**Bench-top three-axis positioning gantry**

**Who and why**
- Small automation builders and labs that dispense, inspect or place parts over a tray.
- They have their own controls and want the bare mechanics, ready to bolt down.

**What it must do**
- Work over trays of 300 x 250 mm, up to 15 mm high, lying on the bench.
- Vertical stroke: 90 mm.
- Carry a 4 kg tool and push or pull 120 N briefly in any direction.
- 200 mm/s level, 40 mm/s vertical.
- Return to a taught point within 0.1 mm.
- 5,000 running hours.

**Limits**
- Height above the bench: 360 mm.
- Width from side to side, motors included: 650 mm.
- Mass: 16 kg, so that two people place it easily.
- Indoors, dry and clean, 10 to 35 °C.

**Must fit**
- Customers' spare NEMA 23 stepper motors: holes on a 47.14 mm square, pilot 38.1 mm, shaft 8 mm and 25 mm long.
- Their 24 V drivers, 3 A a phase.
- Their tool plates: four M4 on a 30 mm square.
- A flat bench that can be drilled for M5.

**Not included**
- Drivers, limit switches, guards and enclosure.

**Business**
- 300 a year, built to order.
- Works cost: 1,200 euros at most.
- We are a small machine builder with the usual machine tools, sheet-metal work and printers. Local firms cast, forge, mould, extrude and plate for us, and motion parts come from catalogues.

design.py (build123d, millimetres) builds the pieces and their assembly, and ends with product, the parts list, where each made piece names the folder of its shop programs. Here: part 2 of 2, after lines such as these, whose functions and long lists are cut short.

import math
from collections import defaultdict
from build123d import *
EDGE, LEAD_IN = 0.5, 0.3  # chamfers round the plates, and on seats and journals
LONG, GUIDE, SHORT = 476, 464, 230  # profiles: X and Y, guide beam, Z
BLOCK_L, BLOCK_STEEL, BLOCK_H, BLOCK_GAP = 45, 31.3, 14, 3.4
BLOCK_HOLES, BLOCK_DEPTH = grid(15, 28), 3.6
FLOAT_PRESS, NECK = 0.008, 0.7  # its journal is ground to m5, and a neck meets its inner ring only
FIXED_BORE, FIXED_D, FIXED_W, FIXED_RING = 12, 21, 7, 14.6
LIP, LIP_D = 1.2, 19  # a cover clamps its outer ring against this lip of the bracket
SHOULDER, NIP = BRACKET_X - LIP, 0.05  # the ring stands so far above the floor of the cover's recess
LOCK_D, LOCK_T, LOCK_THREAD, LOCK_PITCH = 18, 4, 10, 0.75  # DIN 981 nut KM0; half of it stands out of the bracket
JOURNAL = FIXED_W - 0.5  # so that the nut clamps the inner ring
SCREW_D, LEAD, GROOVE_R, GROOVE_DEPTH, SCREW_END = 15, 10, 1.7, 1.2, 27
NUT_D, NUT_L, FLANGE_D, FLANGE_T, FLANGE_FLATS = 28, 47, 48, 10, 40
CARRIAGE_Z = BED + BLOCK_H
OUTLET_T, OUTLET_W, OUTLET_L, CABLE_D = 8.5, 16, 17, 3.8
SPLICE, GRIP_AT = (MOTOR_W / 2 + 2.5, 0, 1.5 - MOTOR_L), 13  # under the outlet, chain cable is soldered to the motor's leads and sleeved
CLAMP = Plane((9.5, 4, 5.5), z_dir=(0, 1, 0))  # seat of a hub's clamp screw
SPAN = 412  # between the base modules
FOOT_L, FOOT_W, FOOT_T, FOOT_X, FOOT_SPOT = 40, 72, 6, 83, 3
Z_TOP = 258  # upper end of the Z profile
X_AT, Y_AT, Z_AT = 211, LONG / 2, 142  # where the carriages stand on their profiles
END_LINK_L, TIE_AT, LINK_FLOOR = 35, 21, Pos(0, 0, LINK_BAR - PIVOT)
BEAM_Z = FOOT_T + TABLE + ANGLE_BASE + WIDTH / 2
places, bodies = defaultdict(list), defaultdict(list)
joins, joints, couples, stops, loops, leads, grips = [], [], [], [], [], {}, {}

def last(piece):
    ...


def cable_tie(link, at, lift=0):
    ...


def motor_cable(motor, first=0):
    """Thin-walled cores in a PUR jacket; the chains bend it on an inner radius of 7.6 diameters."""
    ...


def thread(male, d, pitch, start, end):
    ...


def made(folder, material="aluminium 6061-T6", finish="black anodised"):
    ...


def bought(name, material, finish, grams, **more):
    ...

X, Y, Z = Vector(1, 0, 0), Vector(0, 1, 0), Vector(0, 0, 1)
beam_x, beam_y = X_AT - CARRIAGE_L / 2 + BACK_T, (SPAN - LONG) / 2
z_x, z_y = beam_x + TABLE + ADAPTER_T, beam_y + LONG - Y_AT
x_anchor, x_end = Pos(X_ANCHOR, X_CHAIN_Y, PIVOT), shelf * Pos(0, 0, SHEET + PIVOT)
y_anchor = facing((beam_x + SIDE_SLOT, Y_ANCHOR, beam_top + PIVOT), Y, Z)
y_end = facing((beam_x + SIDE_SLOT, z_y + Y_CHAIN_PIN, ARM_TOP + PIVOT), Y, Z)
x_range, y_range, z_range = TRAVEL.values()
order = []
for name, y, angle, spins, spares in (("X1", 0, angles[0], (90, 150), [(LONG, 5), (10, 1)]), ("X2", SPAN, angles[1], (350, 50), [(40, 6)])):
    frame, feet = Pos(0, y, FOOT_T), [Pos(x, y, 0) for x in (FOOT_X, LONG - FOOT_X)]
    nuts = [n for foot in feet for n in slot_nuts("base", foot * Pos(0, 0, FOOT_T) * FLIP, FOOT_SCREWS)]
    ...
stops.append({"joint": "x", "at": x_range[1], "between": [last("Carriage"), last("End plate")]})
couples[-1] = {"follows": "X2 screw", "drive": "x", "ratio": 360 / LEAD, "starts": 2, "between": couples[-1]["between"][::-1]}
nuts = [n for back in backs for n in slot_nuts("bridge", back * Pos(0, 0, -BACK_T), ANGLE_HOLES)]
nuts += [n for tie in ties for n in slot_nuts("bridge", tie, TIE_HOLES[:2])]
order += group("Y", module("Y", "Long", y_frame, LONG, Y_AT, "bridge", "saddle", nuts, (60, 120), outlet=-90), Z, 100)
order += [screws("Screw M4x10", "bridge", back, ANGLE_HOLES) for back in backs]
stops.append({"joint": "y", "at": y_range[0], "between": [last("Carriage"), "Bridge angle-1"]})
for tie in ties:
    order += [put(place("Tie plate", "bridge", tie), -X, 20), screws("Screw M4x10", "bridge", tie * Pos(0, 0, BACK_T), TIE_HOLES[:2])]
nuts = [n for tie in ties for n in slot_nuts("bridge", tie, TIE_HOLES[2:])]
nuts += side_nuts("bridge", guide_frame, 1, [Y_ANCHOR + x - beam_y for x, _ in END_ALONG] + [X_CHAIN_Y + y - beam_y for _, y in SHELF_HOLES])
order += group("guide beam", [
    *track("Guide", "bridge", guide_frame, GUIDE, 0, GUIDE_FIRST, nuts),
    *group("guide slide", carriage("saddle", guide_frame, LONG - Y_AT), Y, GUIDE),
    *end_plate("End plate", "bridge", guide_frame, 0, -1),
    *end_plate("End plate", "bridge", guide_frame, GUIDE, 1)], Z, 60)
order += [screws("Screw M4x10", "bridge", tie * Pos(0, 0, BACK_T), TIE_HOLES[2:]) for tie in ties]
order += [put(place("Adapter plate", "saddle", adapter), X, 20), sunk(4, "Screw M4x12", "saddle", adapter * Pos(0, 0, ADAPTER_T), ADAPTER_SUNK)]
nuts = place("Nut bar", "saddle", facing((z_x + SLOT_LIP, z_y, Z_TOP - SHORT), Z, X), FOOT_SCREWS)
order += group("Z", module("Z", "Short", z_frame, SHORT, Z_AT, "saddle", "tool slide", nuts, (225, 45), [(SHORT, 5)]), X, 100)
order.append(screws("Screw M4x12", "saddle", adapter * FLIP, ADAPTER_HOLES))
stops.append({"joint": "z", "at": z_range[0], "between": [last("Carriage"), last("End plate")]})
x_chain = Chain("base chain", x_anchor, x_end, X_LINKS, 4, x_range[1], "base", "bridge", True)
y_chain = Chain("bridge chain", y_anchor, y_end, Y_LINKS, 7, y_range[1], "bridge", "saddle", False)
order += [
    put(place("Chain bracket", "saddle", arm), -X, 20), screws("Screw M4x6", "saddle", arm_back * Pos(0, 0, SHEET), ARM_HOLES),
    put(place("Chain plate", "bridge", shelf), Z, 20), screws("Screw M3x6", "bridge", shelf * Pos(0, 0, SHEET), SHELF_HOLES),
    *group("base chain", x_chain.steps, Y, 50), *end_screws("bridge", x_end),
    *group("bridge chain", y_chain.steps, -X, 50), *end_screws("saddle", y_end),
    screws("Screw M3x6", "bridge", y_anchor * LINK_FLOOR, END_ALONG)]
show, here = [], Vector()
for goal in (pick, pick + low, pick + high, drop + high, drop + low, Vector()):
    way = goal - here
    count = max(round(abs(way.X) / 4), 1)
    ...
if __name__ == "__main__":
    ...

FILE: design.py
    harnesses = [
        {"name": "Bridge",  # its cables are pulled through the fitted chains, then soldered
         "ends": {"Z": leads["Z"], "Y": leads["Y"],
                  "drivers": {"by": "open", "at": x_anchor.position + X * (END_LINK_L + 15) + Z * CABLE_D / 2, "out": -X}},
         "holds": {"saddle": cable_tie("Chain pin end-2", y_end), "beam": cable_tie("Chain socket end-2", y_anchor),
                   "fork": {"at": x_end.position + (TIE_AT + 16, 0, CABLE_D / 2), "along": X},
                   "plate": cable_tie("Chain socket end-1", x_end, CABLE_D / 2), "bench": cable_tie("Chain pin end-1", x_anchor, CABLE_D / 2),
                   **grips["Y"], **grips["Z"], **x_chain.guides, **y_chain.guides},
         "runs": [["Z", GRIP_AT, "Z outlet", 106, y_end.position + (30, 42, 16), "saddle"],
                  ["beam", *y_chain.run, "saddle"],
                  ["beam", 100, x_end.position + (42, -32, 8), "fork"],
                  ["Y", GRIP_AT, "Y outlet", 86, x_end.position + (55, 0, -22), "fork", 16, "plate"],
                  ["bench", *x_chain.run, "plate"],
                  ["bench", END_LINK_L + 15 - TIE_AT, "drivers"]],
         "cables": [motor_cable("Z"), motor_cable("Y", 4)]},
        *[{"name": name, "ends": {name: leads[name], "drivers": {"by": "open", "at": (-105, y + aside, CABLE_D / 2), "out": X}},
           "holds": grips[name], "runs": [[name, GRIP_AT, f"{name} outlet", length, (-25, y + 20, 12), "drivers"]],
           "cables": [motor_cable(name)]}
          for name, y, aside, length in (("X1", 0, 100, 165), ("X2", SPAN, 38, 130))]]

    GUIDE_UNIT = "profile rail and carriage, wide miniature 12, cut to length, 3.9 kN"
    SCREW_UNIT = "ball screw and nut 16 x 10, two starts, C7, ends machined, 8.2 kN"
    MOTOR_UNIT = "NEMA 23 stepper motor with lead outlet, 56 long, D shaft 8 x 25, 1.2 N m, 2.8 A"
    COUPLING_UNIT = "clamping jaw coupling 30 x 35, bores 8, 7 N m"
    BEARING_UNIT = "double-row angular contact bearing 3801-2RS, 12 x 21 x 7, clearance C2, C 2.2 kN, C0 1.5 kN"
    clamp_thread = [thread(False, 4, 0.7, CLAMP.from_local_coords((0, 0, -4.5)), CLAMP.from_local_coords((0, 0, -15)))]

    product = {
        "name": "XYZ ball screw gantry",
        "yearly": 300,
        "pieces": {
            **{f"{size} profile": made(f"{size.lower()}_profile", "aluminium 6063-T6", "anodised aluminium") for size in ("Long", "Guide", "Short")},
            **{name: made(name.lower().replace(" ", "_")) for name in (
                "End plate", "Motor plate", "Bearing bracket", "Carriage", "Foot", "Bridge angle", "Tie plate", "Adapter plate")},
            "Bearing cover": made("bearing_cover", "structural steel S355", "blackened steel"),
            **{name: made(name.lower().replace(" ", "_"), "structural steel S355", "zinc steel") for name in ("Nut bar", "Chain bracket", "Chain plate")},
            "Chain link": made("chain_link", "PA6", "black plastic"),
            **{f"Chain {kind} end": made(f"chain_{kind}_end", "PA12", "black plastic") for kind in ("socket", "pin")},
            **{f"{size} rail": bought(GUIDE_UNIT, "bearing steel", "ground steel", grams) for size, grams in (("Long", 625), ("Guide", 690), ("Short", 260))},
            "Guide block": bought(GUIDE_UNIT, "bearing steel", "ground steel", 65,
                                  threads=[thread(False, 3, 0.5, (x, y, BLOCK_H), (x, y, BLOCK_H - BLOCK_DEPTH)) for x, y in BLOCK_HOLES]),
            "Block caps": bought(GUIDE_UNIT, "acetal (POM)", "black plastic", 6),
            **{f"{size} ball screw": bought(SCREW_UNIT, "bearing steel", "polished steel", grams, threads=[
                thread(True, SCREW_D, LEAD / 2, (0, 0, LIP), (0, 0, length - SHOULDER - NECK)),
                thread(True, LOCK_THREAD, LOCK_PITCH, (0, 0, -FIXED_W - LOCK_T - LEAD_IN), (0, 0, -JOURNAL))])
               for size, length, grams in (("Long", LONG, 520), ("Short", SHORT, 225))},
            "Ball nut": bought(SCREW_UNIT, "bearing steel", "grey steel", 240, threads=[thread(False, SCREW_D, LEAD / 2, (0, 0, -FLANGE_T), (0, 0, NUT_L))]),
            "Fixed bearing inner ring": bought(BEARING_UNIT, "bearing steel", "ground steel", 3),
            "Fixed bearing outer ring": bought(BEARING_UNIT, "bearing steel", "ground steel", 6),
            "Bearing nut": bought("slotted lock nut DIN 981 KM0, M10 x 0.75", "steel", "blackened steel", 4,
                                  threads=[thread(False, LOCK_THREAD, LOCK_PITCH, (0, 0, 0), (0, 0, LOCK_T))]),
            "Floating bearing inner ring": {"bought": "BEARING 608"},
            "Floating bearing outer ring": {"bought": "BEARING 608"},
            "Motor caps": bought(MOTOR_UNIT, "die-cast aluminium", "#b8323f paint", 130),
            "Motor stator": bought(MOTOR_UNIT, "laminated steel", "black paint", 550),
            "Motor shaft": bought(MOTOR_UNIT, "stainless steel 303", "ground steel", 16),
            "Cable outlet": bought(MOTOR_UNIT, "PA6", "black plastic", 2),
            "Motor hub": bought(COUPLING_UNIT, "aluminium", "aluminium", 25, threads=clamp_thread),
            "Screw hub": bought(COUPLING_UNIT, "aluminium", "aluminium", 25, threads=clamp_thread),
            "Spider": bought(COUPLING_UNIT, "polyurethane rubber", "#f0603c plastic", 3),
            "Clamp screw": {"bought": "ISO4762 M4x12", "finish": "blackened steel"},
            **{f"Screw {size}": {"bought": f"ISO4762 {size}", "finish": "stainless steel"} for size in ("M3x6", "M3x8", "M4x6", "M4x10", "M4x12", "M5x16")},
            "Foot screw": {"bought": "ISO10642 M4x10", "finish": "stainless steel"},
            "Square nut M4": bought("square nut DIN 562 M4", "steel", "zinc steel", 0.6, threads=[thread(False, 4, 0.7, (0, 0, 0), (0, 0, 2.2))]),
            "Cover screw": {"bought": "ISO10642 M3x8", "finish": "blackened steel"},
            "Chain screw": {"bought": "ISO10642 M3x10", "finish": "blackened steel"},
            "Lock nut M3": {"bought": "ISO10511 M3", "finish": "blackened steel"},
            "Nut M3": {"bought": "ISO4032 M3"},
        },
        "bodies": bodies,
        "joins": joins,
        "joints": [
            {"name": "x", "type": "slide", "on": "base", "moves": "bridge", "at": (X_AT, 0, FOOT_T + CARRIAGE_Z), "axis": X, "range": x_range},
            {"name": "y", "type": "slide", "on": "bridge", "moves": "saddle", "at": (beam_x + CARRIAGE_Z, z_y, BEAM_Z), "axis": Y, "range": y_range},
            {"name": "z", "type": "slide", "on": "saddle", "moves": "tool slide", "at": (z_x + CARRIAGE_Z, z_y, Z_TOP - Z_AT), "axis": Z, "range": z_range},
            *joints],
        "couples": couples,
        "stops": stops,
        "loops": loops,
        "order": order,
        "show": show,
        "harnesses": harnesses,
        "carries": [{"on": [last("Carriage")], "newtons": 100}],
        "stands": False,
        "mounted": ["Foot-1", "Foot-2", "Foot-3", "Foot-4", "Chain pin end-1"],
        "spec": {
            "volts": 24, "watts": 56, "size": [585, 552, 324], "grams": 14000,
            "mates": [["Motor plate-1", "NEMA 23 mount"], ["Carriage-5", "holes 30"],
                      ["Carriage-5", "nut housing 16", places["Ball nut"][-1].position, Z]],
            "work": [{"drive": f"{name} screw", "by": "motor", "out": name[0].lower(), "travel": stroke, "newtons": 188, "rated": 600}
                     for name, stroke in (("X1", 350), ("Y", 300), ("Z", 100))],  # running torque: half the holding torque
            "loads": [{"on": last("Carriage"), "newtons": 188, "way": way} for way in (X, Y, Z)],
        },
    }
